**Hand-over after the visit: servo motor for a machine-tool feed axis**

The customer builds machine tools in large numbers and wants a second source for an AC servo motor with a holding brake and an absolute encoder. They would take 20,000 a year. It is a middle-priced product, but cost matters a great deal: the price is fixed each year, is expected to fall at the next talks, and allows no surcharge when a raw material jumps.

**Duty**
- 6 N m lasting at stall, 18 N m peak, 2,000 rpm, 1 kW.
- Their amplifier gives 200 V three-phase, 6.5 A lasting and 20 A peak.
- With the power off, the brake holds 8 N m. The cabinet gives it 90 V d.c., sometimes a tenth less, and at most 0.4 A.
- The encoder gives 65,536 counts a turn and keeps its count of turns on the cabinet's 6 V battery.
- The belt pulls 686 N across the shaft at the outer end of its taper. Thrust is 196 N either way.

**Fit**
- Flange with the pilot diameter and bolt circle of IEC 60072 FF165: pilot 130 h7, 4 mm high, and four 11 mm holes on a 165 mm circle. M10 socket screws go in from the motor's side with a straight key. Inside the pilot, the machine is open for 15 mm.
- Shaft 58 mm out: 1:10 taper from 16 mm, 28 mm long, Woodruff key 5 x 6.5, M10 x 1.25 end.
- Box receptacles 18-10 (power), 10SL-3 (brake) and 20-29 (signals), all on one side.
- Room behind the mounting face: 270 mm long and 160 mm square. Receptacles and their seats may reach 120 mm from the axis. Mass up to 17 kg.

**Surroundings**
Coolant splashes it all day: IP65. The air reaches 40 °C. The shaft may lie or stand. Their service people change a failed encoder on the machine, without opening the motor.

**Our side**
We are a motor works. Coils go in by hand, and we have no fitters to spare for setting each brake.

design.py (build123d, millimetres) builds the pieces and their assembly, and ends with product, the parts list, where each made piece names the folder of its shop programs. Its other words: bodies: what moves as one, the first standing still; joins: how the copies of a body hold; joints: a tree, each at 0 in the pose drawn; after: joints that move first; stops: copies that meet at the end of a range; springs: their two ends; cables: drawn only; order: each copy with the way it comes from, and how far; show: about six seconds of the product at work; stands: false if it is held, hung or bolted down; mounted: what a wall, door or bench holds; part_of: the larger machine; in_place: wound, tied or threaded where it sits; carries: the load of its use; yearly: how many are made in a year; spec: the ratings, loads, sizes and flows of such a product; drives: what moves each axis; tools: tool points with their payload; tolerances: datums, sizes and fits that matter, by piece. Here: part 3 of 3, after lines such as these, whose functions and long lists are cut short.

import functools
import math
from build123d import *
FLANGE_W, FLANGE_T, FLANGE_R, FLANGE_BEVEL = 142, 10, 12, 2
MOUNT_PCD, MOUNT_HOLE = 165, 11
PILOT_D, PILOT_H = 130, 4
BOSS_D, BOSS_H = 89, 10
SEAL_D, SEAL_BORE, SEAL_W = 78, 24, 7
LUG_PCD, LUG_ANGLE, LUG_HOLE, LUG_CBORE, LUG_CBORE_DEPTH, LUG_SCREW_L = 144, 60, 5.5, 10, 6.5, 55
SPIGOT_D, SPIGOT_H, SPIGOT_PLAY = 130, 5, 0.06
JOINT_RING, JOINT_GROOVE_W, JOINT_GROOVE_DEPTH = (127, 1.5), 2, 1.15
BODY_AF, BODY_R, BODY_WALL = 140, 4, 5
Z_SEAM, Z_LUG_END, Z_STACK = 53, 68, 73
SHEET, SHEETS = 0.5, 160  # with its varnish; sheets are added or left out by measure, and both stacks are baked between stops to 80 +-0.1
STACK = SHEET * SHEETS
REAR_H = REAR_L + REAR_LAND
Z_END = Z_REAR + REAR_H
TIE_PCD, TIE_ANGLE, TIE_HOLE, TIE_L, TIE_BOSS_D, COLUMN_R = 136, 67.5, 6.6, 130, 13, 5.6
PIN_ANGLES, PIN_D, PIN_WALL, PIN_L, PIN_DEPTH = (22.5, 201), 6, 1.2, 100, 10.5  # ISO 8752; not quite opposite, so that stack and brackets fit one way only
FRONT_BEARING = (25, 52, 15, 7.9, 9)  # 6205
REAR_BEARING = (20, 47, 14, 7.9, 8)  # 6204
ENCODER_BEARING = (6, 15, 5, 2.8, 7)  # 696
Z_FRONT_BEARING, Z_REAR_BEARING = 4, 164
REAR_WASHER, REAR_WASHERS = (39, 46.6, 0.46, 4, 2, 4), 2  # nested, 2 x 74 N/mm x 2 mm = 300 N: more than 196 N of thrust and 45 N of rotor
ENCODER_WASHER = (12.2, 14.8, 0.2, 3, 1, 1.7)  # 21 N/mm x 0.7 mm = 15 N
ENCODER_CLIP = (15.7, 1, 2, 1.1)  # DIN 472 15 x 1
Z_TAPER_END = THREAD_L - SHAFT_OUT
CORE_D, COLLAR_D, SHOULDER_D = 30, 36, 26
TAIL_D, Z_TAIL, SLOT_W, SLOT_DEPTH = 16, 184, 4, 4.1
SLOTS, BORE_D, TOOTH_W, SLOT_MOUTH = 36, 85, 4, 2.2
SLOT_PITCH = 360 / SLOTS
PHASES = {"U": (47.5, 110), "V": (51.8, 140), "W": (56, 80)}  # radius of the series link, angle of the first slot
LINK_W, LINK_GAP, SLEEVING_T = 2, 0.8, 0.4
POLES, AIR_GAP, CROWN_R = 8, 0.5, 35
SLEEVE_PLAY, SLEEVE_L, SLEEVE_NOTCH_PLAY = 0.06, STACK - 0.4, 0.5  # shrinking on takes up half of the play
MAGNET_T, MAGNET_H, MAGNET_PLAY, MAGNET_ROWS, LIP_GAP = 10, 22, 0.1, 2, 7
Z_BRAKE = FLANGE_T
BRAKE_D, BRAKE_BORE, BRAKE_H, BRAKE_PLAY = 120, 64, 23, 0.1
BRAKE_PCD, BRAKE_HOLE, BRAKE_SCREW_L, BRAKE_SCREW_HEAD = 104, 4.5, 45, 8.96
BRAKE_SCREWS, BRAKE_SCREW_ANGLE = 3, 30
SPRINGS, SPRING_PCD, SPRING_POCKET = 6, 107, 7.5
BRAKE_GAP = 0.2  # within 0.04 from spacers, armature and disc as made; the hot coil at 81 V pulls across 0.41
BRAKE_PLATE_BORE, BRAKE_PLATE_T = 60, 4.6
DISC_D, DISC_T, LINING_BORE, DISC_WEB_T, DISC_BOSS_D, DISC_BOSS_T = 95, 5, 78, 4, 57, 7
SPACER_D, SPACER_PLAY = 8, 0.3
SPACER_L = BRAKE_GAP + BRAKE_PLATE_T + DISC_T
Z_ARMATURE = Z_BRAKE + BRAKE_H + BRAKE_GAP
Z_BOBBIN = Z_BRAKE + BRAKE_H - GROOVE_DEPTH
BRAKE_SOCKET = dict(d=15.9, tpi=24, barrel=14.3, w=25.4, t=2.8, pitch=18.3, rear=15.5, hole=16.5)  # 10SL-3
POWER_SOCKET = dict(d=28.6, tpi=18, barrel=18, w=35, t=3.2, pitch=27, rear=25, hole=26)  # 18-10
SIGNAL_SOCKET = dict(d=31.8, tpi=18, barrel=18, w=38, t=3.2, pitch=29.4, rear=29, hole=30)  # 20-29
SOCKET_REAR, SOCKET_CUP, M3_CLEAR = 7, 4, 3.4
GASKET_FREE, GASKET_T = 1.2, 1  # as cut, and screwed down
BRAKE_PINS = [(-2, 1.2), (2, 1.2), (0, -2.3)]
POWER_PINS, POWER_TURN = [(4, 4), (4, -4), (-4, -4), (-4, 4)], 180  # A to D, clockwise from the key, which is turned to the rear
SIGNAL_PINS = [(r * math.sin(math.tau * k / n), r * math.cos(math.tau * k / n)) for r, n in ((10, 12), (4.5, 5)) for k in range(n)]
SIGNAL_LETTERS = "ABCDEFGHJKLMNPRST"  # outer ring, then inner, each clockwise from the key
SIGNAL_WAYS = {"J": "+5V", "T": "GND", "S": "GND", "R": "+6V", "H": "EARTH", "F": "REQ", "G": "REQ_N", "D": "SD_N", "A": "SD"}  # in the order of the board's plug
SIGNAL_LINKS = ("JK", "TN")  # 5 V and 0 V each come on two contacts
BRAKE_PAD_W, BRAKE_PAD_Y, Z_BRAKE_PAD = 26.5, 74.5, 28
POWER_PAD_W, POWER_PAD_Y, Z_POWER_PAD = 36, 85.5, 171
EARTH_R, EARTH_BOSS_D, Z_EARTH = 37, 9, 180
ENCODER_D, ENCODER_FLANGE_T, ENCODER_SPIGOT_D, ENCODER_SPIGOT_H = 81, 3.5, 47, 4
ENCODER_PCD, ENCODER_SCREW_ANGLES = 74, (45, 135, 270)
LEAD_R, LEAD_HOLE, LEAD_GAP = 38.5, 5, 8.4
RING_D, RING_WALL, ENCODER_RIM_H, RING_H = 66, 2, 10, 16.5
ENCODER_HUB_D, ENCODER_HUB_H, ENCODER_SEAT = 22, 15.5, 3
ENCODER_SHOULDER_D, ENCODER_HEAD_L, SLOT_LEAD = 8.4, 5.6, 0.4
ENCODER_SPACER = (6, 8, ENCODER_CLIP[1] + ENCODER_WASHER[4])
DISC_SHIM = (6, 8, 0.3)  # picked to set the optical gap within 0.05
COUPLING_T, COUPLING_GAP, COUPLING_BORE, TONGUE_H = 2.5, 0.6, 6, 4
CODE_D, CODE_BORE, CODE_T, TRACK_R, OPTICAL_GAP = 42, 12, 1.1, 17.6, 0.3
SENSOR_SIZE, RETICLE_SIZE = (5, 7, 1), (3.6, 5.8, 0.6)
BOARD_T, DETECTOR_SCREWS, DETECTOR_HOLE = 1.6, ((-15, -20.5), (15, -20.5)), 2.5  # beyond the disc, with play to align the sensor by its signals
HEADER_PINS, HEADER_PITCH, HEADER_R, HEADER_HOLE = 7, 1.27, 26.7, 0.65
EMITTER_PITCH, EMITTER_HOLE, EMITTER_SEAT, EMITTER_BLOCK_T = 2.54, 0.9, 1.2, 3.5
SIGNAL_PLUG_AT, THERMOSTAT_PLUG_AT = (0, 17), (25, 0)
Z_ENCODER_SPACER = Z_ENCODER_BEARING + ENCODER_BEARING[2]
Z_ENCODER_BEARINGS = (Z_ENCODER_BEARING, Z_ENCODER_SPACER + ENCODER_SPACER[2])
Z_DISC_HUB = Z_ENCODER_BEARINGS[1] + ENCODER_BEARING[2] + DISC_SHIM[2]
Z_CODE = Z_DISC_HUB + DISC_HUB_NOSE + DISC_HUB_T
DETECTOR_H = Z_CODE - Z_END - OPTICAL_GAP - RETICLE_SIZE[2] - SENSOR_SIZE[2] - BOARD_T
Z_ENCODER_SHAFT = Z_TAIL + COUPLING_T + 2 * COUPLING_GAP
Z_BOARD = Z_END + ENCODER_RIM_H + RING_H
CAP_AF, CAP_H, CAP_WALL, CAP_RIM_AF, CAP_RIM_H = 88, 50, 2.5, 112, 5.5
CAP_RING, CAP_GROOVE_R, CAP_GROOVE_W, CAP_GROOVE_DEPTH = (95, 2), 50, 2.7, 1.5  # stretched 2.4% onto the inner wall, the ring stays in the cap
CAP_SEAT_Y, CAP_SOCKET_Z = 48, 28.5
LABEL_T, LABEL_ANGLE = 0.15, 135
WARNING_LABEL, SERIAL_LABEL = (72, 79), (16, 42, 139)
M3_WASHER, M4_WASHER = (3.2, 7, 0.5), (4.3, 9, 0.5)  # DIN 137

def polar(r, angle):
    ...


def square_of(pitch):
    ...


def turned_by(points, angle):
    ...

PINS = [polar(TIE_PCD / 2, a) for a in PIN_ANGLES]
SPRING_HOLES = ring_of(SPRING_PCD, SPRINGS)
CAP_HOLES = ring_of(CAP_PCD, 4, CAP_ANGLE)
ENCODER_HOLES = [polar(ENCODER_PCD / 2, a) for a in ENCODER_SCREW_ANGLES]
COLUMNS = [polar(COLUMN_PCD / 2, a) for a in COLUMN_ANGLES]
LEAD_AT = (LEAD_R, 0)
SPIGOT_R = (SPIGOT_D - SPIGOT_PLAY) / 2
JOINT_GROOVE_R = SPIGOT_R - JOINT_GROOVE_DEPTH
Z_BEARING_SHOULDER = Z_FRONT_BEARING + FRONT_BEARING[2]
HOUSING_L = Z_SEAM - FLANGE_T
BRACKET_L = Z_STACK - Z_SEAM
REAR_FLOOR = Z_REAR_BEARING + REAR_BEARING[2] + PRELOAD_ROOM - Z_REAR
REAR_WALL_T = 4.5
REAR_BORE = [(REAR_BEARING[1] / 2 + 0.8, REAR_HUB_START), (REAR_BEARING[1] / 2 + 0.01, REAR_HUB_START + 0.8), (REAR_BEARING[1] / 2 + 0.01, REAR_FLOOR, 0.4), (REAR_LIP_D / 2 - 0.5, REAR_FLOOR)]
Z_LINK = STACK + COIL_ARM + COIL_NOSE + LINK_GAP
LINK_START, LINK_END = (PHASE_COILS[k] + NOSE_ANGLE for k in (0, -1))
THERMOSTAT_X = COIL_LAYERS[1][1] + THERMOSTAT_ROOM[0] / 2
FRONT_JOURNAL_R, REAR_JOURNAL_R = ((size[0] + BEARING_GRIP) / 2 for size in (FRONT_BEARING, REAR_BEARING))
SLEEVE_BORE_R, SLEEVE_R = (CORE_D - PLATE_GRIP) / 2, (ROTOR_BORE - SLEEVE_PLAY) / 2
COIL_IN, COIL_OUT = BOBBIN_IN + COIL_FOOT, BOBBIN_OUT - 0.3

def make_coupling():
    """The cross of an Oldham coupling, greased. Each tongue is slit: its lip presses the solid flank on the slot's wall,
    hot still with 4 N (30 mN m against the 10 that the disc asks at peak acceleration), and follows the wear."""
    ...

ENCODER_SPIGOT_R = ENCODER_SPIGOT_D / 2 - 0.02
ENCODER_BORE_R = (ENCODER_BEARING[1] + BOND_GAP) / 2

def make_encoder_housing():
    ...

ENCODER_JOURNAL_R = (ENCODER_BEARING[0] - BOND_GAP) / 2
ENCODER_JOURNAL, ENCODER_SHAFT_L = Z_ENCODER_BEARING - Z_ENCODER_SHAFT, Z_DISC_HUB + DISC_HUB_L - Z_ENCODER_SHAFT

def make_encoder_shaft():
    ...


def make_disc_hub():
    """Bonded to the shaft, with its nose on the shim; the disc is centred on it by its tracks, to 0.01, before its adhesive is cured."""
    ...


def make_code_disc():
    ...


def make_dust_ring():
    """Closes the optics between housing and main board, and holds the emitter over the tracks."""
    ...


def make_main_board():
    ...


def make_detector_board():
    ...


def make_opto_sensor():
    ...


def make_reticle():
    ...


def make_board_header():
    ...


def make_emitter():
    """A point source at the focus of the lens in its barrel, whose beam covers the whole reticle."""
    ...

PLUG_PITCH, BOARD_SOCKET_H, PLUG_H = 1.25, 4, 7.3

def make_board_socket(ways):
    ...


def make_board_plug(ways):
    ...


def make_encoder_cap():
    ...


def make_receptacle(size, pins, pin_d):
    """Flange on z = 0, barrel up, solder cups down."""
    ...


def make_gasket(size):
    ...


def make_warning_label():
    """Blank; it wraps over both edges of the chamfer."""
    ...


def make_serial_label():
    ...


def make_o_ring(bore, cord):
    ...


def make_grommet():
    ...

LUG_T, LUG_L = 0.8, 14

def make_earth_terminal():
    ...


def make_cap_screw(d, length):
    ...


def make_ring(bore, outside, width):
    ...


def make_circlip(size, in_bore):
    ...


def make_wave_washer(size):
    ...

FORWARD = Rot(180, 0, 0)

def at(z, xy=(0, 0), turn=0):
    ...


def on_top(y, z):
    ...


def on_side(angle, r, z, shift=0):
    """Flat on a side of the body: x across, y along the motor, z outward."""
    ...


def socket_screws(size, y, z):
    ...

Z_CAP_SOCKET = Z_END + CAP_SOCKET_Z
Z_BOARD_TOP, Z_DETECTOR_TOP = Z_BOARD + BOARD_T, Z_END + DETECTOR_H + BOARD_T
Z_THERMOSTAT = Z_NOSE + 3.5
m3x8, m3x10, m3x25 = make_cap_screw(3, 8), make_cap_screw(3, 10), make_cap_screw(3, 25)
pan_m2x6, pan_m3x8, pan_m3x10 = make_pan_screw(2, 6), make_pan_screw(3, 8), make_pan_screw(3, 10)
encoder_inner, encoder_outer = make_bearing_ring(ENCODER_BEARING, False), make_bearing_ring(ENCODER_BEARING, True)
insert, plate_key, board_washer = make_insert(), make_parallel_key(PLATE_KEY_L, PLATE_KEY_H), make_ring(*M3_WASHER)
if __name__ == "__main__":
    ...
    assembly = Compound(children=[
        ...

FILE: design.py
        on_top(POWER_PAD_Y, Z_POWER_PAD) * make_gasket(POWER_SOCKET),  # Power gasket-1
        on_top(POWER_PAD_Y + GASKET_T, Z_POWER_PAD) * Rot(0, 0, POWER_TURN) * make_receptacle(POWER_SOCKET, POWER_PINS, 2.4),  # Power receptacle-1
        *[place * pan_m3x10 for place in socket_screws(BRAKE_SOCKET, BRAKE_PAD_Y, Z_BRAKE_PAD) + socket_screws(POWER_SOCKET, POWER_PAD_Y, Z_POWER_PAD)],  # Receptacle screw, thread lock
        at(Z_EARTH, (0, EARTH_R), 90) * FORWARD * make_earth_terminal(),  # Earth terminal-1
        at(Z_EARTH - LUG_T, (0, EARTH_R)) * FORWARD * make_ring(*M4_WASHER),  # Earth washer-1
        at(Z_EARTH - LUG_T - M4_WASHER[2], (0, EARTH_R)) * FORWARD * make_cap_screw(4, 8),  # Earth screw-1
        at(Z_TAIL + COUPLING_GAP + COUPLING_T / 2) * make_coupling(),  # Encoder coupling-1
        at(Z_END) * make_encoder_housing(),  # Encoder housing-1
        *[at(Z_END + ENCODER_FLANGE_T, xy) * m3x8 for xy in ENCODER_HOLES],  # Encoder screw, thread lock
        at(Z_ENCODER_SHAFT) * make_encoder_shaft(),  # Encoder shaft-1
        *[at(z) * encoder_inner for z in Z_ENCODER_BEARINGS],  # Encoder bearing inner ring
        *[at(z) * encoder_outer for z in Z_ENCODER_BEARINGS],  # Encoder bearing outer ring
        at(Z_ENCODER_SPACER) * make_circlip(ENCODER_CLIP, True),  # Encoder circlip-1
        at(Z_ENCODER_SPACER + ENCODER_CLIP[1]) * make_wave_washer(ENCODER_WASHER),  # Encoder wave washer-1
        at(Z_ENCODER_SPACER) * make_ring(*ENCODER_SPACER),  # Encoder bearing spacer-1
        at(Z_DISC_HUB - DISC_SHIM[2]) * make_ring(*DISC_SHIM),  # Disc shim-1
        at(Z_DISC_HUB) * make_disc_hub(),  # Disc hub-1
        at(Z_CODE) * make_code_disc(),  # Code disc-1
        at(Z_END + DETECTOR_H) * make_detector_board(),  # Detector board-1
        at(Z_DETECTOR_TOP, (0, -TRACK_R)) * make_opto_sensor(),  # Opto sensor-1
        at(Z_DETECTOR_TOP + SENSOR_SIZE[2], (0, -TRACK_R)) * make_reticle(),  # Reticle-1
        at(Z_DETECTOR_TOP, (0, -HEADER_R)) * make_board_header(),  # Board header-1
        *[at(Z_DETECTOR_TOP, xy) * pan_m2x6 for xy in DETECTOR_SCREWS],  # Detector screw, thread lock
        at(Z_END + ENCODER_RIM_H) * make_dust_ring(),  # Dust ring-1
        at(Z_BOARD - EMITTER_SEAT + 1, (0, -TRACK_R)) * FORWARD * make_emitter(),  # Emitter-1
        at(Z_BOARD) * make_main_board(),  # Encoder board-1
        *[at(Z_BOARD_TOP, xy) * board_washer for xy in COLUMNS],  # Board washer
        *[at(Z_BOARD_TOP + M3_WASHER[2], xy) * m3x25 for xy in COLUMNS],  # Board screw
        at(Z_BOARD_TOP, SIGNAL_PLUG_AT) * make_board_socket(len(SIGNAL_WAYS)),  # Signal socket-1
        at(Z_BOARD_TOP + 1, SIGNAL_PLUG_AT) * make_board_plug(len(SIGNAL_WAYS)),  # Signal plug-1
        at(Z_BOARD_TOP, THERMOSTAT_PLUG_AT, 90) * make_board_socket(2),  # Thermostat socket-1
        at(Z_BOARD_TOP + 1, THERMOSTAT_PLUG_AT, 90) * make_board_plug(2),  # Thermostat plug-1
        at(Z_END, LEAD_AT) * make_grommet(),  # Lead grommet-1
        at(Z_END) * make_encoder_cap(),  # Encoder cap-1
        at(Z_END + CAP_GROOVE_DEPTH / 2) * make_o_ring(2 * CAP_GROOVE_R - CAP_GROOVE_W, CAP_RING[1]),  # Cap O-ring-1
        *[at(Z_END + CAP_RIM_H, xy) * m3x10 for xy in CAP_HOLES],  # Cap screw, thread lock
        *[on_top(CAP_SEAT_Y, Z_CAP_SOCKET) * Pos(*xy) * insert for xy in square_of(SIGNAL_SOCKET["pitch"])],  # Cap insert
        on_top(CAP_SEAT_Y, Z_CAP_SOCKET) * make_gasket(SIGNAL_SOCKET),  # Signal gasket-1
        on_top(CAP_SEAT_Y + GASKET_T, Z_CAP_SOCKET) * make_receptacle(SIGNAL_SOCKET, SIGNAL_PINS, 1.6),  # Signal receptacle-1
        *[place * pan_m3x8 for place in socket_screws(SIGNAL_SOCKET, CAP_SEAT_Y, Z_CAP_SOCKET)],  # Signal receptacle screw, thread lock
        on_side(LABEL_ANGLE, BODY_AF / 2, WARNING_LABEL[1] + WARNING_LABEL[0] / 2) * make_warning_label(),  # Warning label-1
        on_side(LABEL_ANGLE, BODY_AF / 2 + LABEL_T, SERIAL_LABEL[2] + SERIAL_LABEL[0] / 2, 3) * make_serial_label(),  # Serial label-1
    ])

REAR, FRONT, UP, LEFT = [0, 1, 0], [0, -1, 0], [0, 0, 1], [-1, 0, 0]


def spot(x, y, z):
    """A point of the motor's own frame in the product's."""
    return [round(-x, 2), round(z, 2), round(y + FLANGE_W / 2, 2)]


def heading(x, y, z):
    return [round(-x, 3), round(z, 3), round(y, 3)]


def copies(name, count, first=1):
    return [f"{name}-{k}" for k in range(first, first + count)]


def put(names, way, travel):
    return {"put": names if isinstance(names, list) else [names], "from": way, "travel": travel}


def made(folder, material, finish, **more):
    return {"folder": folder, "material": material, "finish": finish, **more}


def bought(name, finish, material, grams, **more):
    return {"bought": name, "finish": finish, "material": material, "grams": grams, **more}


def bearing(place, number, size, grams):
    name = "deep groove ball bearing {} x {} x {}, type {}".format(*size[:3], number)
    return {f"{place} bearing {ring} ring": bought(name, "steel", "bearing steel 100Cr6", grams / 2) for ring in ("inner", "outer")}


def wave_spring(size, newtons, grams):
    name = "wave spring washer {} x {} x {}, {} waves, {force} N at a height of {}, free height {}".format(*size, force=newtons)
    return bought(name, "blackened steel", "spring steel", grams, flexible=True)


def screw(name):
    return {"bought": name, "finish": "blackened steel"}


def drawing(datums, *features):
    return {"general": "ISO 2768-mK", "datums": [list(point) for point in datums], "features": list(features)}


def fit(r, z, size, **more):
    return {"at": [r, 0, z], "size": size, **more}


def face(x, y, z, within):
    return {"at": [x, y, z], "place": within}


def pin_holes(z):
    return [{"at": [x + PIN_D / 2, y, z], "size": "H9", "position": 0.04} for x, y in PINS]


def wire(d, colour, *points):
    return {"d": d, "finish": colour + " plastic", "through": [["stator", spot(*p), heading(*way)] for p, way in points]}


def round_the_axis(r, angle, z, way=1):
    return (*polar(r, angle), z), (*polar(1, angle + 90 * way), 0)


def cup(pin, y, z):
    """Where a wire leaves a receptacle's solder cup."""
    return (pin[0], y + GASKET_T - SOCKET_REAR - SOCKET_CUP, z - pin[1]), INWARD


def link_end(phase, first, d, way):
    """Where a wire lies on one end of a phase's series link."""
    r, angle = PHASES[phase]
    return round_the_axis(r, angle + (LINK_START if first else LINK_END), LINK_TOP + d / 2, way)


BLACK, CAST, LAMINATION = "#262628 paint", "aluminium A380", "electrical steel M400-50A"
STATOR_SHEETS, ROTOR_SHEETS = copies("Stator lamination", SHEETS), copies("Rotor lamination", SHEETS)
LINERS, WEDGES, SEPARATORS = (copies(f"Slot {film}", SLOTS) for film in ("liner", "wedge", "separator"))
MAGNETS, PAPERS = copies("Rotor magnet", POLES * MAGNET_ROWS), ["Front phase paper-1", "Rear phase paper-1"]
WINDINGS, LINK_SLEEVES = ([f"{piece} {phase}-1" for phase in PHASES] for piece in ("Stator winding", "Link sleeve"))
LINK_TOP = Z_STACK + Z_LINK + LINK_W
PLUG_TOP = Z_BOARD_TOP + PLUG_H

OUTWARD, INWARD, BACKWARD, AHEAD, TO_THE_AXIS = (0, 1, 0), (0, -1, 0), (0, 0, 1), (0, 0, -1), (-1, 0, 0)
POWER_CUPS = dict(zip("UVWE", (cup(pin, POWER_PAD_Y, Z_POWER_PAD) for pin in turned_by(POWER_PINS, POWER_TURN))))
SIGNAL_CUPS = dict(zip(SIGNAL_LETTERS, (cup(pin, CAP_SEAT_Y, Z_CAP_SOCKET) for pin in SIGNAL_PINS)))
SIGNAL_COLOURS = ("red", "black", "grey", "orange", "brown", "green", "white", "blue", "yellow")
POWER_WIRE, STAR_WIRE, BRAKE_WIRE, SIGNAL_WIRE, THERMOSTAT_SLEEVING = 2, 1.2, 1, 0.9, 2.6
Z_LEADS, Z_UPPER_LEADS, Z_SLEEVING = LINK_TOP + 4, LINK_TOP + 7, LINK_TOP + 6
BEND = 3.3


def slack(outer, inner, angle, z, way):
    """A loop behind the coil ends, which lets the power receptacle be drawn out for soldering."""
    middle = (outer + inner) / 2
    tip = angle + way * math.degrees((outer - middle) / middle)
    return round_the_axis(outer, angle, z, way), ((*polar(middle, tip), z), (*polar(-1, tip), 0)), round_the_axis(inner, angle, z, -way)


def brake_lead(pin, way):
    """From its cup round the brake body and back, then down the notch to the coil."""
    r, bend, start = (BRAKE_D + SPIGOT_D) / 4, 4.4, cup(pin, BRAKE_PAD_Y, Z_BRAKE_PAD)
    out = start[0][2]
    back = out - 2 * bend
    return wire(BRAKE_WIRE, "yellow", start, round_the_axis(r - 1.6, 90 + 7 * way, out, way), round_the_axis(r, 90 + 30 * way, out, way), ((*polar(r, 90 + 34 * way), out - bend), AHEAD),
                round_the_axis(r, 90 + 30 * way, back, -way), round_the_axis(r - 0.5, 90 + 7 * way, back, -way), ((pin[0], r - 5.5, back), INWARD), ((pin[0], COIL_OUT, back), INWARD))


def signal_lead(start, x, colour):
    """Past the board's edge, over its plug and folded under the cap's roof: the cap comes 80 mm away before the plug must be drawn."""
    (cup_x, cup_y, cup_z), y, fold, bend, rise = start[0], SIGNAL_PLUG_AT[1], -20.5, 2.8, 5
    out = [start, ((cup_x, cup_y - bend, cup_z + bend), BACKWARD)] if cup_z < Z_BOARD_TOP + bend else [start]
    return wire(SIGNAL_WIRE, colour, *out, ((x, y + 2 * BEND, max(out[-1][0][2] + rise, PLUG_TOP)), INWARD),
                ((x, y - 2 * BEND, PLUG_TOP + 3 * BEND), INWARD), ((x, fold, PLUG_TOP + 3 * BEND), INWARD), ((x, fold - BEND, PLUG_TOP + 2 * BEND), AHEAD),
                ((x, fold, PLUG_TOP + BEND), OUTWARD), ((x, y - BEND, PLUG_TOP + BEND), OUTWARD), ((x, y, PLUG_TOP), AHEAD))


def signal_link(letters):
    """Soldered across two neighbouring cups."""
    first, second = (SIGNAL_CUPS[letter][0] for letter in letters)
    way = tuple((Vector(second) - Vector(first)).normalized())
    return wire(SIGNAL_WIRE, "grey", (first, way), (second, way))


# Rails and drivers. The servo amplifier stands in the machine's cabinet, with the breaker and current limit, so every cable ends at a receptacle.
#   Motor: 200 V three-phase from the amplifier, 5.6 A rated and 17 A peak, on three 1 mm2 leads from A, B and C of the power receptacle (23 A) to the first coils of U, V and W, whose last coils
#     meet in the star; pin D earths the rear bracket at a screw of its own, and the stack pins and bare joint faces carry that on to core and front castings.
#   Brake: 90 V d.c., 0.36 A from the cabinet's brake relay, on two leads from the brake receptacle to the coil; without current the springs hold the shaft,
#     so the machine's stop button, which opens contactor and relay, cuts the drive and sets the brake.
#   Encoder: 5 V, 0.3 A from the amplifier and, only while that is off, 0.15 mA at 6 V from its battery, with RS-422 request and data pairs, on nine leads from the signal receptacle to the encoder board:
#     data on A and D, request on F and G, 5 V on J and K, 0 V on N and T, battery on R and S, and the shield on H, which a board screw takes to the frame.
#     The board makes 3.3 V for itself, the emitter and the detector board.
#   Thermostat: two leads in one 4 kV glass sleeving, which makes their insulation reinforced, through the grommet to an input of the encoder board, which reports overheating in its data.
cables = [
    wire(POWER_WIRE, "red", POWER_CUPS["U"], ((-6, 63, 177), (-0.4, -0.9, 0.15)), round_the_axis(55, 114, Z_LEADS), *slack(56, 38, 157, Z_LEADS, 1), link_end("U", True, POWER_WIRE, -1)),
    wire(POWER_WIRE, "white", POWER_CUPS["V"], ((-8.5, 65, 171.5), (-0.55, -0.6, 0.55)), round_the_axis(59, 122, Z_UPPER_LEADS), round_the_axis(57, 150, Z_UPPER_LEADS),
         *slack(58, 40, 184, Z_UPPER_LEADS, 1), link_end("V", True, POWER_WIRE, -1)),
    wire(POWER_WIRE, "black", POWER_CUPS["W"], ((8.5, 65, 171.5), (0.5, -0.65, 0.55)), round_the_axis(59, 66, Z_LEADS, -1), *slack(59, 46, 55, Z_LEADS, -1),
         round_the_axis(51, 84, Z_LEADS), link_end("W", True, POWER_WIRE, 1)),
    wire(POWER_WIRE, "green", POWER_CUPS["E"], ((4, 65, 177), (0, -0.95, 0.3)), ((13, 54, Z_UPPER_LEADS), (0.9, -0.35, 0)), ((28, 52, Z_UPPER_LEADS), (1, 0, 0)), ((35.5, 44.5, Z_UPPER_LEADS), INWARD),
         ((28, EARTH_R, Z_UPPER_LEADS), TO_THE_AXIS), ((LUG_L, EARTH_R, Z_EARTH - 1.8), TO_THE_AXIS)),
    wire(STAR_WIRE, "brown", link_end("U", False, STAR_WIRE, 1), link_end("V", False, STAR_WIRE, 1)),
    wire(STAR_WIRE, "brown", link_end("W", False, STAR_WIRE, 1), link_end("U", False, STAR_WIRE, 1)),
    *[brake_lead(pin, way) for pin, way in zip(BRAKE_PINS, (1, -1))],
    wire(THERMOSTAT_SLEEVING, "blue", ((THERMOSTAT_X, 0, Z_THERMOSTAT), BACKWARD), (((THERMOSTAT_X + LEAD_R) / 2, 0, Z_SLEEVING), TO_THE_AXIS), ((LEAD_R, 0, Z_END - REAR_WALL_T), BACKWARD),
         ((LEAD_R, 0, PLUG_TOP - 4), BACKWARD), ((LEAD_R - 4.5, 0, PLUG_TOP + 8), (-1, 0, 0.3)), ((THERMOSTAT_PLUG_AT[0], 0, PLUG_TOP), AHEAD)),
    *[signal_lead(SIGNAL_CUPS[letter], (k - (len(SIGNAL_WAYS) - 1) / 2) * PLUG_PITCH, colour) for k, (letter, colour) in enumerate(zip(SIGNAL_WAYS, SIGNAL_COLOURS))],
    *[signal_link(letters) for letters in SIGNAL_LINKS],
]

product = {
    "name": "AC servo motor with brake and absolute encoder",
    "yearly": 20000,
    "pieces": {
        "Flange": made("flange", CAST, "aluminium"),
        "Brake housing": made("brake_housing", CAST, BLACK),
        "Stator bracket": made("stator_bracket", CAST, BLACK),
        "Rear bracket": made("rear_bracket", CAST, BLACK),
        "Stator lamination": made("stator_lamination", LAMINATION, "steel"),
        "Stator seal": made("stator_seal", "bakelite", BLACK),
        "Slot liner": made("slot_liner", "PET", "#efe9d8 plastic"),  # liners, wedges and separators are a class F polyester laminate
        "Slot wedge": made("slot_wedge", "PET", "#efe9d8 plastic"),
        "Slot separator": made("slot_separator", "PET", "#efe9d8 plastic"),
        "Lead guard": made("lead_guard", "PBT-GF30 V0", "#e8e2d0 plastic"),
        "Shaft": made("shaft", "steel C45", "steel"),
        "Rotor lamination": made("rotor_lamination", LAMINATION, "steel"),
        "Rotor sleeve": made("rotor_sleeve", "stainless steel 304", "stainless steel"),
        "Rotor plate": made("rotor_plate", "stainless steel 304", "stainless steel"),
        "Rotor rod": made("rotor_rod", "stainless steel 304", "stainless steel", set=True),
        "Brake body": made("brake_body", "sintered steel", "steel"),  # soft-magnetic iron powder
        "Coil bobbin": made("coil_bobbin", "PBT-GF30 V0", "#e8e2d0 plastic"),
        "Brake spring": made("brake_spring", "spring steel", "steel"),
        "Brake armature": made("brake_armature", "steel DC01", "steel"),
        "Brake spacer": made("brake_spacer", "sintered steel", "steel"),
        "Friction disc": made("friction_disc", "bakelite", "#6b5238 plastic"),  # an asbestos-free friction compound on phenolic resin
        "Brake plate": made("brake_plate", "steel DC01", "steel"),
        "Brake hub": made("brake_hub", "sintered steel", "steel"),

        "Encoder coupling": made("encoder_coupling", "PEEK", "black plastic"),  # its lips stay sprung in the hot end of the shaft
        "Encoder housing": made("encoder_housing", CAST, "aluminium"),
        "Encoder shaft": made("encoder_shaft", "stainless steel 303", "stainless steel"),
        "Disc hub": made("disc_hub", "stainless steel 303", "stainless steel"),
        "Dust ring": made("dust_ring", "PC V0", "black plastic"),
        "Encoder board": made("encoder_board", "FR4", "green"),
        "Detector board": made("detector_board", "FR4", "green"),
        "Encoder cap": made("encoder_cap", "PBT-GF30 V0", "#c8201c plastic"),
        "Warning label": made("warning_label", "PET", "#9cc2c4 plastic"),
        "Serial label": made("serial_label", "PET", "white plastic"),
        **{f"Stator winding {phase}": bought(f"enamelled copper wire 2 x 0.8 mm class F, phase {phase} of the motor winding, 12 coils of 15 turns, 200 V 5.6 A", "copper", "copper", 470) for phase in PHASES},
        **{f"Link sleeve {phase}": bought("glass sleeving 2 mm, class F, 4 kV", "#efe9d8 fabric", "fabric", 1.5) for phase in PHASES},
        **{f"{end} phase paper": bought("aramid insulating paper 0.25, class F", "#efe9d8 fabric", "fabric", 3) for end in ("Front", "Rear")},
        "Brake coil": bought("enamelled copper wire 0.2 mm, brake coil of 1700 turns, 90 V 33 W, 249 ohm, releases 8 N m", "copper", "copper", 129),
        "Rotor magnet": bought("sintered ferrite magnet 40 x 22 x 10, Y33H", "#3c3c40 paint", "ferrite", 43),  # high coercivity: an emergency stop shorts the phases
        **{name: bought("glass binding tape 8 x 0.3", "#efe9d8 fabric", "fabric", 1.5) for name in ("Coil end binding", "Front coil end binding")},
        "Thermostat sleeve": bought("insulating cap of aramid and polyester film, three layers, class F, 4 kV", "#efe9d8 fabric", "fabric", 0.2),
        "Thermostat": bought("bimetal thermostat 140 C, normally closed", "white plastic", "PBT", 2),
        **bearing("Front", "6205-2Z/C3", FRONT_BEARING, 130), **bearing("Rear", "6204-2Z/C3", REAR_BEARING, 106), **bearing("Encoder", "696-2Z", ENCODER_BEARING, 3.8),
        "Front bore circlip": bought("circlip DIN 472 52 x 2", "blackened steel", "spring steel", 8, flexible=True),
        "Front shaft circlip": bought("circlip DIN 471 25 x 1.2", "blackened steel", "spring steel", 2, flexible=True),
        "Hub circlip": bought("circlip DIN 471 30 x 1.5", "blackened steel", "spring steel", 3.5, flexible=True),
        "Encoder circlip": bought("circlip DIN 472 15 x 1", "blackened steel", "spring steel", 0.6, flexible=True),
        "Wave washer": wave_spring(REAR_WASHER, 150, 1.9), "Encoder wave washer": wave_spring(ENCODER_WASHER, 15, 0.1),
        "Front bearing shim": bought("shim ring DIN 988 42 x 52, 1 to 1.4 thick", "steel", "spring steel", 7),
        "Encoder bearing spacer": bought("inner ring spacer 6 x 8 x 2", "stainless steel", "stainless steel 304", 0.3),
        "Disc shim": bought("shim ring 6 x 8, 0.05 to 0.7 thick", "stainless steel", "stainless steel 304", 0.05),
        "Oil seal": bought("radial shaft seal 24 x 78 x 7, NBR on a steel face", "#1c1c1e rubber", "rubber NBR", 45),
        "Joint O-ring": {"bought": "ORING %gx%g" % JOINT_RING},
        "Cap O-ring": {"bought": "ORING %gx%g" % CAP_RING},
        "Lead grommet": bought("grommet for a 5 mm hole in a 4.5 mm wall", "black rubber", "rubber NBR", 0.2),
        "Woodruff key": bought("Woodruff key DIN 6888 5 x 6.5", "steel", "steel C45", 3),
        "Hub key": bought("parallel key DIN 6885 A 8 x 7 x 18", "steel", "steel C45", 7),
        "Plate key": bought("parallel key DIN 6885-3 A 8 x 5 x 14", "steel", "steel C45", 4),
        "Shaft spring washer": bought("spring washer DIN 7980 10", "zinc steel", "spring steel", 2.3),
        "Shaft nut": {"bought": "ISO4032 M10x1.25", "finish": "zinc steel"},
        "Stack pin": bought(f"slotted spring pin ISO 8752 {PIN_D} x {PIN_L}", "steel", "spring steel", 13),
        "Tie bolt": screw(f"ISO4762 M6x{TIE_L}"),
        "Flange screw": screw(f"ISO4762 M5x{LUG_SCREW_L}"),
        "Brake screw, thread lock": screw(f"ISO10642 M4x{BRAKE_SCREW_L}"),
        "Earth washer": {"bought": "DIN137 M4"}, "Board washer": {"bought": "DIN137 M3"},
        "Earth screw": {"bought": "ISO4762 M4x8"},
        "Receptacle screw, thread lock": screw("ISO7045 M3x10"), "Encoder screw, thread lock": screw("ISO4762 M3x8"), "Cap screw, thread lock": screw("ISO4762 M3x10"),
        "Signal receptacle screw, thread lock": screw("ISO7045 M3x8"), "Guard screw, thread lock": screw("ISO4762 M3x8"),
        "Board screw": screw("ISO4762 M3x25"),
        "Detector screw, thread lock": {"bought": "ISO7045 M2x6"},
        "Cap insert": {"bought": "INSERT M3x4"},
        "Earth terminal": bought("crimp ring terminal M4, 1.5 mm2", "tin", "copper", 1),
        "Brake receptacle": bought("box receptacle connector MS3102A10SL-3P, 3 pins, 13 A", BLACK, "aluminium", 14),
        "Power receptacle": bought("box receptacle connector MS3102A18-10P, 4 pins, 23 A 500 V", BLACK, "aluminium", 36),
        "Signal receptacle": bought("box receptacle connector MS3102A20-29P, 17 pins", BLACK, "aluminium", 44),
        **{f"{use} gasket": bought(f"flange gasket for a MIL-DTL-5015 receptacle, shell {shell}", "black rubber", "rubber NBR", 1) for use, shell in (("Brake", 10), ("Power", 18), ("Signal", 20))},
        "Code disc": bought("glass encoder disc 42 x 12 x 1.1, 1024 lines and a Gray code of 10 tracks", "clear", "glass", 3.5),
        "Opto sensor": bought("opto encoder chip in QFN 5 x 7, 3.3 V, 16 bit absolute: Gray code, differential sine and cosine, light regulator, SPI", "black plastic", "epoxy", 0.1),
        "Reticle": bought("glass reticle of the opto encoder chip", "clear", "glass", 0.03),
        "Emitter": bought("point-source infrared LED with collimating lens, 850 nm, 20 mA, beam 7 mm, parallel within 1 degree", "clear", "epoxy", 0.4),
        "Board header": bought("board-to-board pin header, 7 pins, 1.27 mm", "black plastic", "brass", 0.2),
        "Signal socket": bought("JST GH socket BM09B-GHS-TBT", "white plastic", "PA6", 0.3),
        "Signal plug": bought("JST GH latching plug GHR-09V-S", "white plastic", "PA6", 0.3),
        "Thermostat socket": bought("JST GH socket BM02B-GHS-TBT", "white plastic", "PA6", 0.1),
        "Thermostat plug": bought("JST GH latching plug GHR-02V-S", "white plastic", "PA6", 0.1),
    },
    "bodies": {
        "stator": ["Flange-1"],
        # the friction disc also slides on its hub, and the coupling in its slots
        "rotor": ["Shaft-1", "Rotor sleeve-1", *ROTOR_SHEETS, *MAGNETS, *copies("Rotor plate", 2), *copies("Plate key", 2), *copies("Rotor rod", POLES), "Front bearing inner ring-1", "Rear bearing inner ring-1",
                  "Front shaft circlip-1", "Woodruff key-1", "Shaft spring washer-1", "Shaft nut-1", "Brake hub-1", "Hub key-1", "Hub circlip-1", "Friction disc-1",
                  "Encoder coupling-1", "Encoder shaft-1", *copies("Encoder bearing inner ring", 2), "Encoder bearing spacer-1", "Disc shim-1", "Disc hub-1", "Code disc-1"],
        "armature": ["Brake armature-1"],
    },
    "joins": [
        # both stacks are bonded by the baking varnish on their sheets; windings, their insulation and the thermostat by the impregnating resin
        *[[a, b, "glue"] for stack in (STATOR_SHEETS, ROTOR_SHEETS) for a, b in zip(stack, stack[1:])],
        *[[liner, STATOR_SHEETS[0], "glue"] for liner in LINERS],
        *[[film, liner, "glue"] for films in (WEDGES, SEPARATORS) for film, liner in zip(films, LINERS)],
        *[[sleeve, winding, "glue"] for sleeve, winding in zip(LINK_SLEEVES, WINDINGS)], *[[paper, WINDINGS[0], "glue"] for paper in PAPERS],
        *[[winding, WEDGES[round(PHASES[phase][1] / SLOT_PITCH)], "glue"] for winding, phase in zip(WINDINGS, PHASES)],
        *[[magnet, ROTOR_SHEETS[k // POLES * SHEETS // MAGNET_ROWS + 1], "glue"] for k, magnet in enumerate(MAGNETS)],
        *[[piece, "Shaft-1", "press"] for piece in ("Rotor sleeve-1", *copies("Rotor plate", 2))],  # shrunk on hot, over their keys
        # the core is bonded to its sleeve, to both plates and round the rods, so that nothing hangs on the rivets' clamp
        *[[ROTOR_SHEETS[k], "Rotor sleeve-1", "glue"] for k in (20, SHEETS // 2, -20)], [ROTOR_SHEETS[0], "Rotor plate-1", "glue"], [ROTOR_SHEETS[-1], "Rotor plate-2", "glue"],
        *[[rod, ROTOR_SHEETS[SHEETS // 2], "glue"] for rod in copies("Rotor rod", POLES)],
        *[[rod, "Rotor plate-2", "stake"] for rod in copies("Rotor rod", POLES)],
        *[[pin, piece, "press"] for pin in copies("Stack pin", 2) for piece in ("Stator bracket-1", STATOR_SHEETS[SHEETS // 2], "Rear bracket-1")],
        # both brackets are bedded on the stack in sealant
        *[[bracket, end, "glue"] for bracket, sheet in (("Stator bracket-1", 0), ("Rear bracket-1", -1)) for end in ("Stator seal-1", STATOR_SHEETS[sheet])],
        ["Stator seal-1", STATOR_SHEETS[0], "overmould"], *[[tape, WINDINGS[0], "tie"] for tape in ("Coil end binding-1", "Front coil end binding-1")],
        ["Thermostat-1", "Thermostat sleeve-1", "glue"], ["Thermostat sleeve-1", "Coil end binding-1", "glue"],
        ["Front bearing inner ring-1", "Shaft-1", "press"], ["Rear bearing inner ring-1", "Shaft-1", "press"],
        ["Front bore circlip-1", "Flange-1", "snap"], ["Front shaft circlip-1", "Shaft-1", "snap"], ["Hub circlip-1", "Shaft-1", "snap"], ["Encoder circlip-1", "Encoder housing-1", "snap"],
        ["Oil seal-1", "Flange-1", "press"], ["Woodruff key-1", "Shaft-1", "press"],
        ["Coil bobbin-1", "Brake body-1", "glue"], ["Brake coil-1", "Coil bobbin-1", "linked"],  # wound on the bobbin and potted with it in the groove
        # the inner rings are bonded against their spacer, then the outer rings while the wave washer presses them apart: back to back, without play
        *[[ring, seat, "glue"] for side, seat in (("inner", "Encoder shaft-1"), ("outer", "Encoder housing-1")) for ring in copies(f"Encoder bearing {side} ring", 2)],
        ["Disc hub-1", "Encoder shaft-1", "glue"], ["Code disc-1", "Disc hub-1", "glue"], ["Reticle-1", "Opto sensor-1", "glue"], ["Opto sensor-1", "Detector board-1", "solder"],
        ["Board header-1", "Detector board-1", "solder"], ["Board header-1", "Encoder board-1", "solder"], ["Emitter-1", "Encoder board-1", "solder"],
        ["Signal socket-1", "Encoder board-1", "solder"], ["Thermostat socket-1", "Encoder board-1", "solder"],
        ["Signal plug-1", "Signal socket-1", "press"], ["Thermostat plug-1", "Thermostat socket-1", "press"],  # both plugs latch, and come out by hand
        ["Lead grommet-1", "Rear bracket-1", "snap"],
        *[[insert, "Encoder cap-1", "press"] for insert in copies("Cap insert", 4)],  # knurled, and set with heat
        ["Warning label-1", "Stator seal-1", "glue"], ["Serial label-1", "Warning label-1", "glue"],
    ],
    "joints": [
        {"name": "shaft", "type": "hinge", "on": "stator", "moves": "rotor", "at": spot(0, 0, Z_FRONT_BEARING), "axis": FRONT, "after": {"brake release": BRAKE_GAP}},
        {"name": "brake release", "type": "slide", "on": "stator", "moves": "armature", "at": spot(0, 0, Z_ARMATURE), "axis": FRONT, "range": [0, BRAKE_GAP]},
    ],
    "stops": [{"joint": "brake release", "at": 0, "between": ["Brake armature-1", "Friction disc-1"]},
              {"joint": "brake release", "at": BRAKE_GAP, "between": ["Brake armature-1", "Brake body-1"]}],
    "springs": [{"copy": name, "from": ["stator", spot(*xy, Z_BOBBIN)], "to": ["armature", spot(*xy, Z_ARMATURE)]} for name, xy in zip(copies("Brake spring", SPRINGS), SPRING_HOLES)],
    "drives": [{"joint": "shaft", "by": ["Stator winding U-1", "Rotor magnet-1"], "rated": 6, "peak": 18, "speed": 12000, "brake": True}],
    "tools": [{"on": "Shaft-1", "at": spot(0, 0, Z_TAPER_END), "payload_kg": 70}],
    "cables": cables,
    "order": [
        # the seal is moulded in place; the coils are wound on a former, and drawn into the slots together with their separators and wedges
        {"group": "stator", "steps": [
            {"put": STATOR_SHEETS[:1]}, *[put(sheet, REAR, 5) for sheet in STATOR_SHEETS[1:]],
            put("Stator seal-1", REAR, 85), put(copies("Stack pin", 2), REAR, 95), put(LINERS, REAR, 90), put(SEPARATORS, REAR, 90), put(WEDGES, REAR, 90),
            *[{"put": [winding], "in_place": "wound"} for winding in WINDINGS], *[{"put": [piece], "in_place": "threaded"} for piece in PAPERS + LINK_SLEEVES],
            {"group": "thermostat", "steps": [{"put": ["Thermostat-1"]}, put("Thermostat sleeve-1", FRONT, 15)]}, put("@thermostat", LEFT, 20),
            {"put": ["Coil end binding-1", "Front coil end binding-1"], "in_place": "wound"}]},
        # the sleeve centres the core and the rods clock it; the adhesive is baked after riveting, and the rotor then magnetised and balanced
        {"group": "rotor", "steps": [
            {"put": ["Shaft-1"]}, put("Plate key-1", UP, 15), put("Rotor plate-1", REAR, 120), put("Rotor sleeve-1", REAR, 115), put("Plate key-2", UP, 15),
            {"group": "core", "steps": [{"put": ROTOR_SHEETS[:1]}, *[put(sheet, REAR, 5) for sheet in ROTOR_SHEETS[1:]]]}, put("@core", REAR, 115),
            put(MAGNETS[:POLES], REAR, 115), put(MAGNETS[POLES:], REAR, 75), put("Rotor plate-2", REAR, 35), put(copies("Rotor rod", POLES), FRONT, 100),
            put(["Rear bearing inner ring-1", "Rear bearing outer ring-1"], REAR, 25)]},
        {"group": "rear", "steps": [
            {"put": ["Rear bracket-1"]}, put("Lead grommet-1", REAR, 10), put("Earth terminal-1", FRONT, 30), put("Earth washer-1", FRONT, 30), put("Earth screw-1", FRONT, 35),
            put("Lead guard-1", FRONT, 20), put(copies("Guard screw, thread lock", 2), FRONT, 25), put("Wave washer-2", FRONT, 30), put("Wave washer-1", FRONT, 30)]},
        # a toothed mandrel centres the disc until the springs clamp it
        {"group": "front", "steps": [
            {"put": ["Flange-1"]}, put("Joint O-ring-1", REAR, 15), put("Brake body-1", REAR, 20),
            {"group": "coil", "steps": [{"put": ["Coil bobbin-1"]}, {"put": ["Brake coil-1"], "in_place": "wound"}]}, put("@coil", REAR, 20),
            put(copies("Brake spring", SPRINGS), REAR, 20), put("Brake armature-1", REAR, 10), put(copies("Brake spacer", BRAKE_SCREWS), REAR, 10),
            put("Friction disc-1", REAR, 10), put("Brake plate-1", REAR, 10), put(copies("Brake screw, thread lock", BRAKE_SCREWS), REAR, 50)]},
        {"group": "detector", "steps": [{"put": ["Detector board-1"]}, put(["Board header-1", "Opto sensor-1"], REAR, 20), put("Reticle-1", REAR, 20)]},
        {"group": "main board", "steps": [{"put": ["Encoder board-1"]}, put(["Signal socket-1", "Thermostat socket-1"], REAR, 10), put("Emitter-1", FRONT, 10)]},
        {"group": "encoder", "steps": [
            {"put": ["Encoder housing-1"]},
            put(["Encoder bearing inner ring-1", "Encoder bearing outer ring-1"], REAR, 15), put("Encoder circlip-1", REAR, 10), put("Encoder shaft-1", FRONT, 30),
            put(["Encoder bearing spacer-1", "Encoder wave washer-1"], REAR, 15), put(["Encoder bearing inner ring-2", "Encoder bearing outer ring-2"], REAR, 15),
            put("@detector", REAR, 15), put("Disc shim-1", REAR, 20), put("Disc hub-1", REAR, 20), put("Code disc-1", REAR, 20),
            # the detector is shifted under a lamp until its signals stand in phase, and then screwed down beside the disc
            put(copies("Detector screw, thread lock", 2), REAR, 20), put("Dust ring-1", REAR, 25), put("@main board", REAR, 10),
            put(copies("Board washer", 3), REAR, 10), put(copies("Board screw", 3), REAR, 35)]},
        {"group": "cap", "steps": [
            {"put": ["Encoder cap-1"]}, put(copies("Cap insert", 4), UP, 15), put("Signal gasket-1", UP, 15), put("Signal receptacle-1", UP, 20),
            put(copies("Signal receptacle screw, thread lock", 4), UP, 30), put("Cap O-ring-1", FRONT, 5)]},
        # the rotor stands on an anvil under the shaft's rear shoulder, so that the front bearing is pressed on through the shaft alone; a sprung nest round it carries the stator bracket
        {"group": "drive end", "steps": [
            {"put": ["@rotor"]}, put("Stator bracket-1", FRONT, 135), put("Hub key-1", UP, 70), put("Brake hub-1", FRONT, 110), put("Hub circlip-1", FRONT, 90),
            put("Joint O-ring-2", FRONT, 115), put("Brake housing-1", FRONT, 115),
            # a guide bush in the bearing seat centres the shaft, which is turned until the hub's teeth find the disc's; the screws reach their threads only after that
            put("@front", FRONT, 110), put(copies("Flange screw", 4), FRONT, 80),
            put(["Front bearing inner ring-1", "Front bearing outer ring-1"], FRONT, 80), put("Front bearing shim-1", FRONT, 65), put("Front bore circlip-1", FRONT, 65),
            put("Front shaft circlip-1", FRONT, 65)]},
        # centres at both ends of the shaft guide the rotor into the stator against the magnets' pull
        {"put": ["@stator"]}, put("@drive end", FRONT, 140), put("@rear", REAR, 40), put(copies("Tie bolt", 4), REAR, 135), put("Oil seal-1", FRONT, 60),
        put(["Brake gasket-1", "Power gasket-1"], UP, 10), put(["Brake receptacle-1", "Power receptacle-1"], UP, 20), put(copies("Receptacle screw, thread lock", 8), UP, 30),
        put("Encoder coupling-1", REAR, 20), put("@encoder", REAR, 20), put(copies("Encoder screw, thread lock", 3), REAR, 45),
        put(["Signal plug-1", "Thermostat plug-1"], REAR, 10), put("@cap", REAR, 45), put(copies("Cap screw, thread lock", 4), REAR, 60),
        put("Warning label-1", heading(*polar(1, LABEL_ANGLE), 0), 10), put("Serial label-1", heading(*polar(1, LABEL_ANGLE), 0), 10),
        put("Woodruff key-1", LEFT, 15), put("Shaft spring washer-1", FRONT, 15), put("Shaft nut-1", FRONT, 15),
    ],
    "show": [{"move": {"brake release": BRAKE_GAP}, "seconds": 0.5}, {"move": {"shaft": 720}, "seconds": 2, "steady": True}, {"move": {"shaft": 630}, "seconds": 1},
             {"move": {"shaft": 0}, "seconds": 2}, {"move": {"brake release": 0}, "seconds": 0.5}],
    "carries": [{"on": ["Shaft-1"], "newtons": 686}],
    "stands": False, "mounted": ["Flange-1"], "part_of": "machine tool feed axis",
    "tolerances": {
        "Flange": drawing([(PILOT_D / 2 + 3, 0, 0), (PILOT_D / 2, 0, -PILOT_H / 2)],
                          fit(PILOT_D / 2, -PILOT_H / 2, "h7"), fit(FRONT_BEARING[1] / 2, Z_FRONT_BEARING + 5, "H7", position=0.03, ra=1.6), fit(SEAL_D / 2, SEAL_W / 2 - BOSS_H, "H8", position=0.05, ra=1.6),
                          fit(SPIGOT_R, FLANGE_T + 0.9, "js7", position=0.03), fit(JOINT_GROOVE_R, FLANGE_T + SPIGOT_H / 2, "h9"), fit((BRAKE_D + BRAKE_PLAY) / 2, Z_BRAKE + 2, "H9"),
                          face(0, -(SPIGOT_D + BODY_WALL) / 2, FLANGE_T, 0.05)),
        "Brake housing": drawing([((SPIGOT_D + BODY_WALL) / 2, 0, 0), (SPIGOT_D / 2, 0, HOUSING_L / 2)],
                                 fit(SPIGOT_D / 2, HOUSING_L / 2, "H7", ra=1.6), face((SPIGOT_D + BODY_WALL) / 2, 0, HOUSING_L, 0.05)),
        "Stator bracket": drawing([(BODY_AF / 2 - 2, 0, BRACKET_L), (SPIGOT_R, 0, -0.8)],
                                  fit(SPIGOT_R, -0.8, "js7"), fit(JOINT_GROOVE_R, -SPIGOT_H / 2, "h9"), face(BODY_AF / 2 - 2, 0, 0, 0.05), *pin_holes(BRACKET_L - PIN_DEPTH / 2)),
        "Rear bracket": drawing([(BODY_AF / 2 - 2, 0, 0), (REAR_BORE[1][0], 0, REAR_FLOOR - 5)],
                                fit(REAR_BORE[1][0], REAR_FLOOR - 5, "JS6", ra=1.6), fit(ENCODER_SPIGOT_D / 2, REAR_H - 2, "H7", position=0.03),
                                face(REAR_BEARING[1] / 2 - 2, 0, REAR_FLOOR, 0.05), *pin_holes(PIN_DEPTH / 2)),
        "Shaft": drawing([(CORE_D / 2 - 1, 0, Z_BEARING_SHOULDER), (FRONT_JOURNAL_R, 0, Z_FRONT_BEARING + 5)],
                         fit(FRONT_JOURNAL_R, Z_FRONT_BEARING + 5, "h5"), fit(REAR_JOURNAL_R, Z_REAR_BEARING + 5, "h5", position=0.02), fit(SEAL_BORE / 2, -5, "h8", ra=0.4),
                         fit(CORE_D / 2, Z_STACK + STACK / 2, "h5", position=0.02), face(SHOULDER_D / 2 - 1.5, 0, Z_REAR_BEARING, 0.05),
                         *[face(TAIL_D / 2 - 2, side * SLOT_W / 2, Z_TAIL - 2, 0.02) for side in (-1, 1)]),
        "Rotor sleeve": drawing([(SLEEVE_R - 1, 0, 0), (SLEEVE_BORE_R, 0, SLEEVE_L / 2)], fit(SLEEVE_BORE_R, SLEEVE_L / 2, "JS7"), fit(SLEEVE_R, SLEEVE_L / 2, "h7", position=0.04)),
        "Brake spacer": drawing([(SPACER_D / 2 - 1, 0, 0)], face(SPACER_D / 2 - 1, 0, SPACER_L, 0.01)),
        "Brake armature": drawing([(LINING_BORE / 2, 0, 0)], face(LINING_BORE / 2, 0, BRAKE_PLATE_T, 0.01)),
        "Friction disc": drawing([(DISC_D / 2 - 4, 0, -DISC_T / 2)], face(DISC_D / 2 - 4, 0, DISC_T / 2, 0.02)),
        "Encoder housing": drawing([(ENCODER_PCD / 2 - 5, 0, 0), (ENCODER_SPIGOT_R, 0, -2)], fit(ENCODER_SPIGOT_R, -2, "js7"), fit(ENCODER_BORE_R, ENCODER_SEAT + 2, "H7", position=0.03)),
        "Encoder shaft": drawing([(ENCODER_SHOULDER_D / 2 - 0.5, 0, ENCODER_JOURNAL), (ENCODER_JOURNAL_R, 0, ENCODER_JOURNAL + 5)],
                                 fit(ENCODER_JOURNAL_R, ENCODER_JOURNAL + 5, "js6"), *[face(side * SLOT_W / 2, TAIL_D / 2 - 2, 2, 0.02) for side in (-1, 1)]),
    },
    "spec": {"grams": 15000, "volts": 200, "watts": 1000, "ip": 65, "rpm": 2000, "mates": [["Flange-1", f"PCD {MOUNT_PCD}"]],
             "loads": [{"on": "Shaft-1", "newtons": 196, "way": REAR, "at": spot(0, 0, Z_TAPER_END)}, {"joint": "shaft", "newton_metres": 18}]},
}
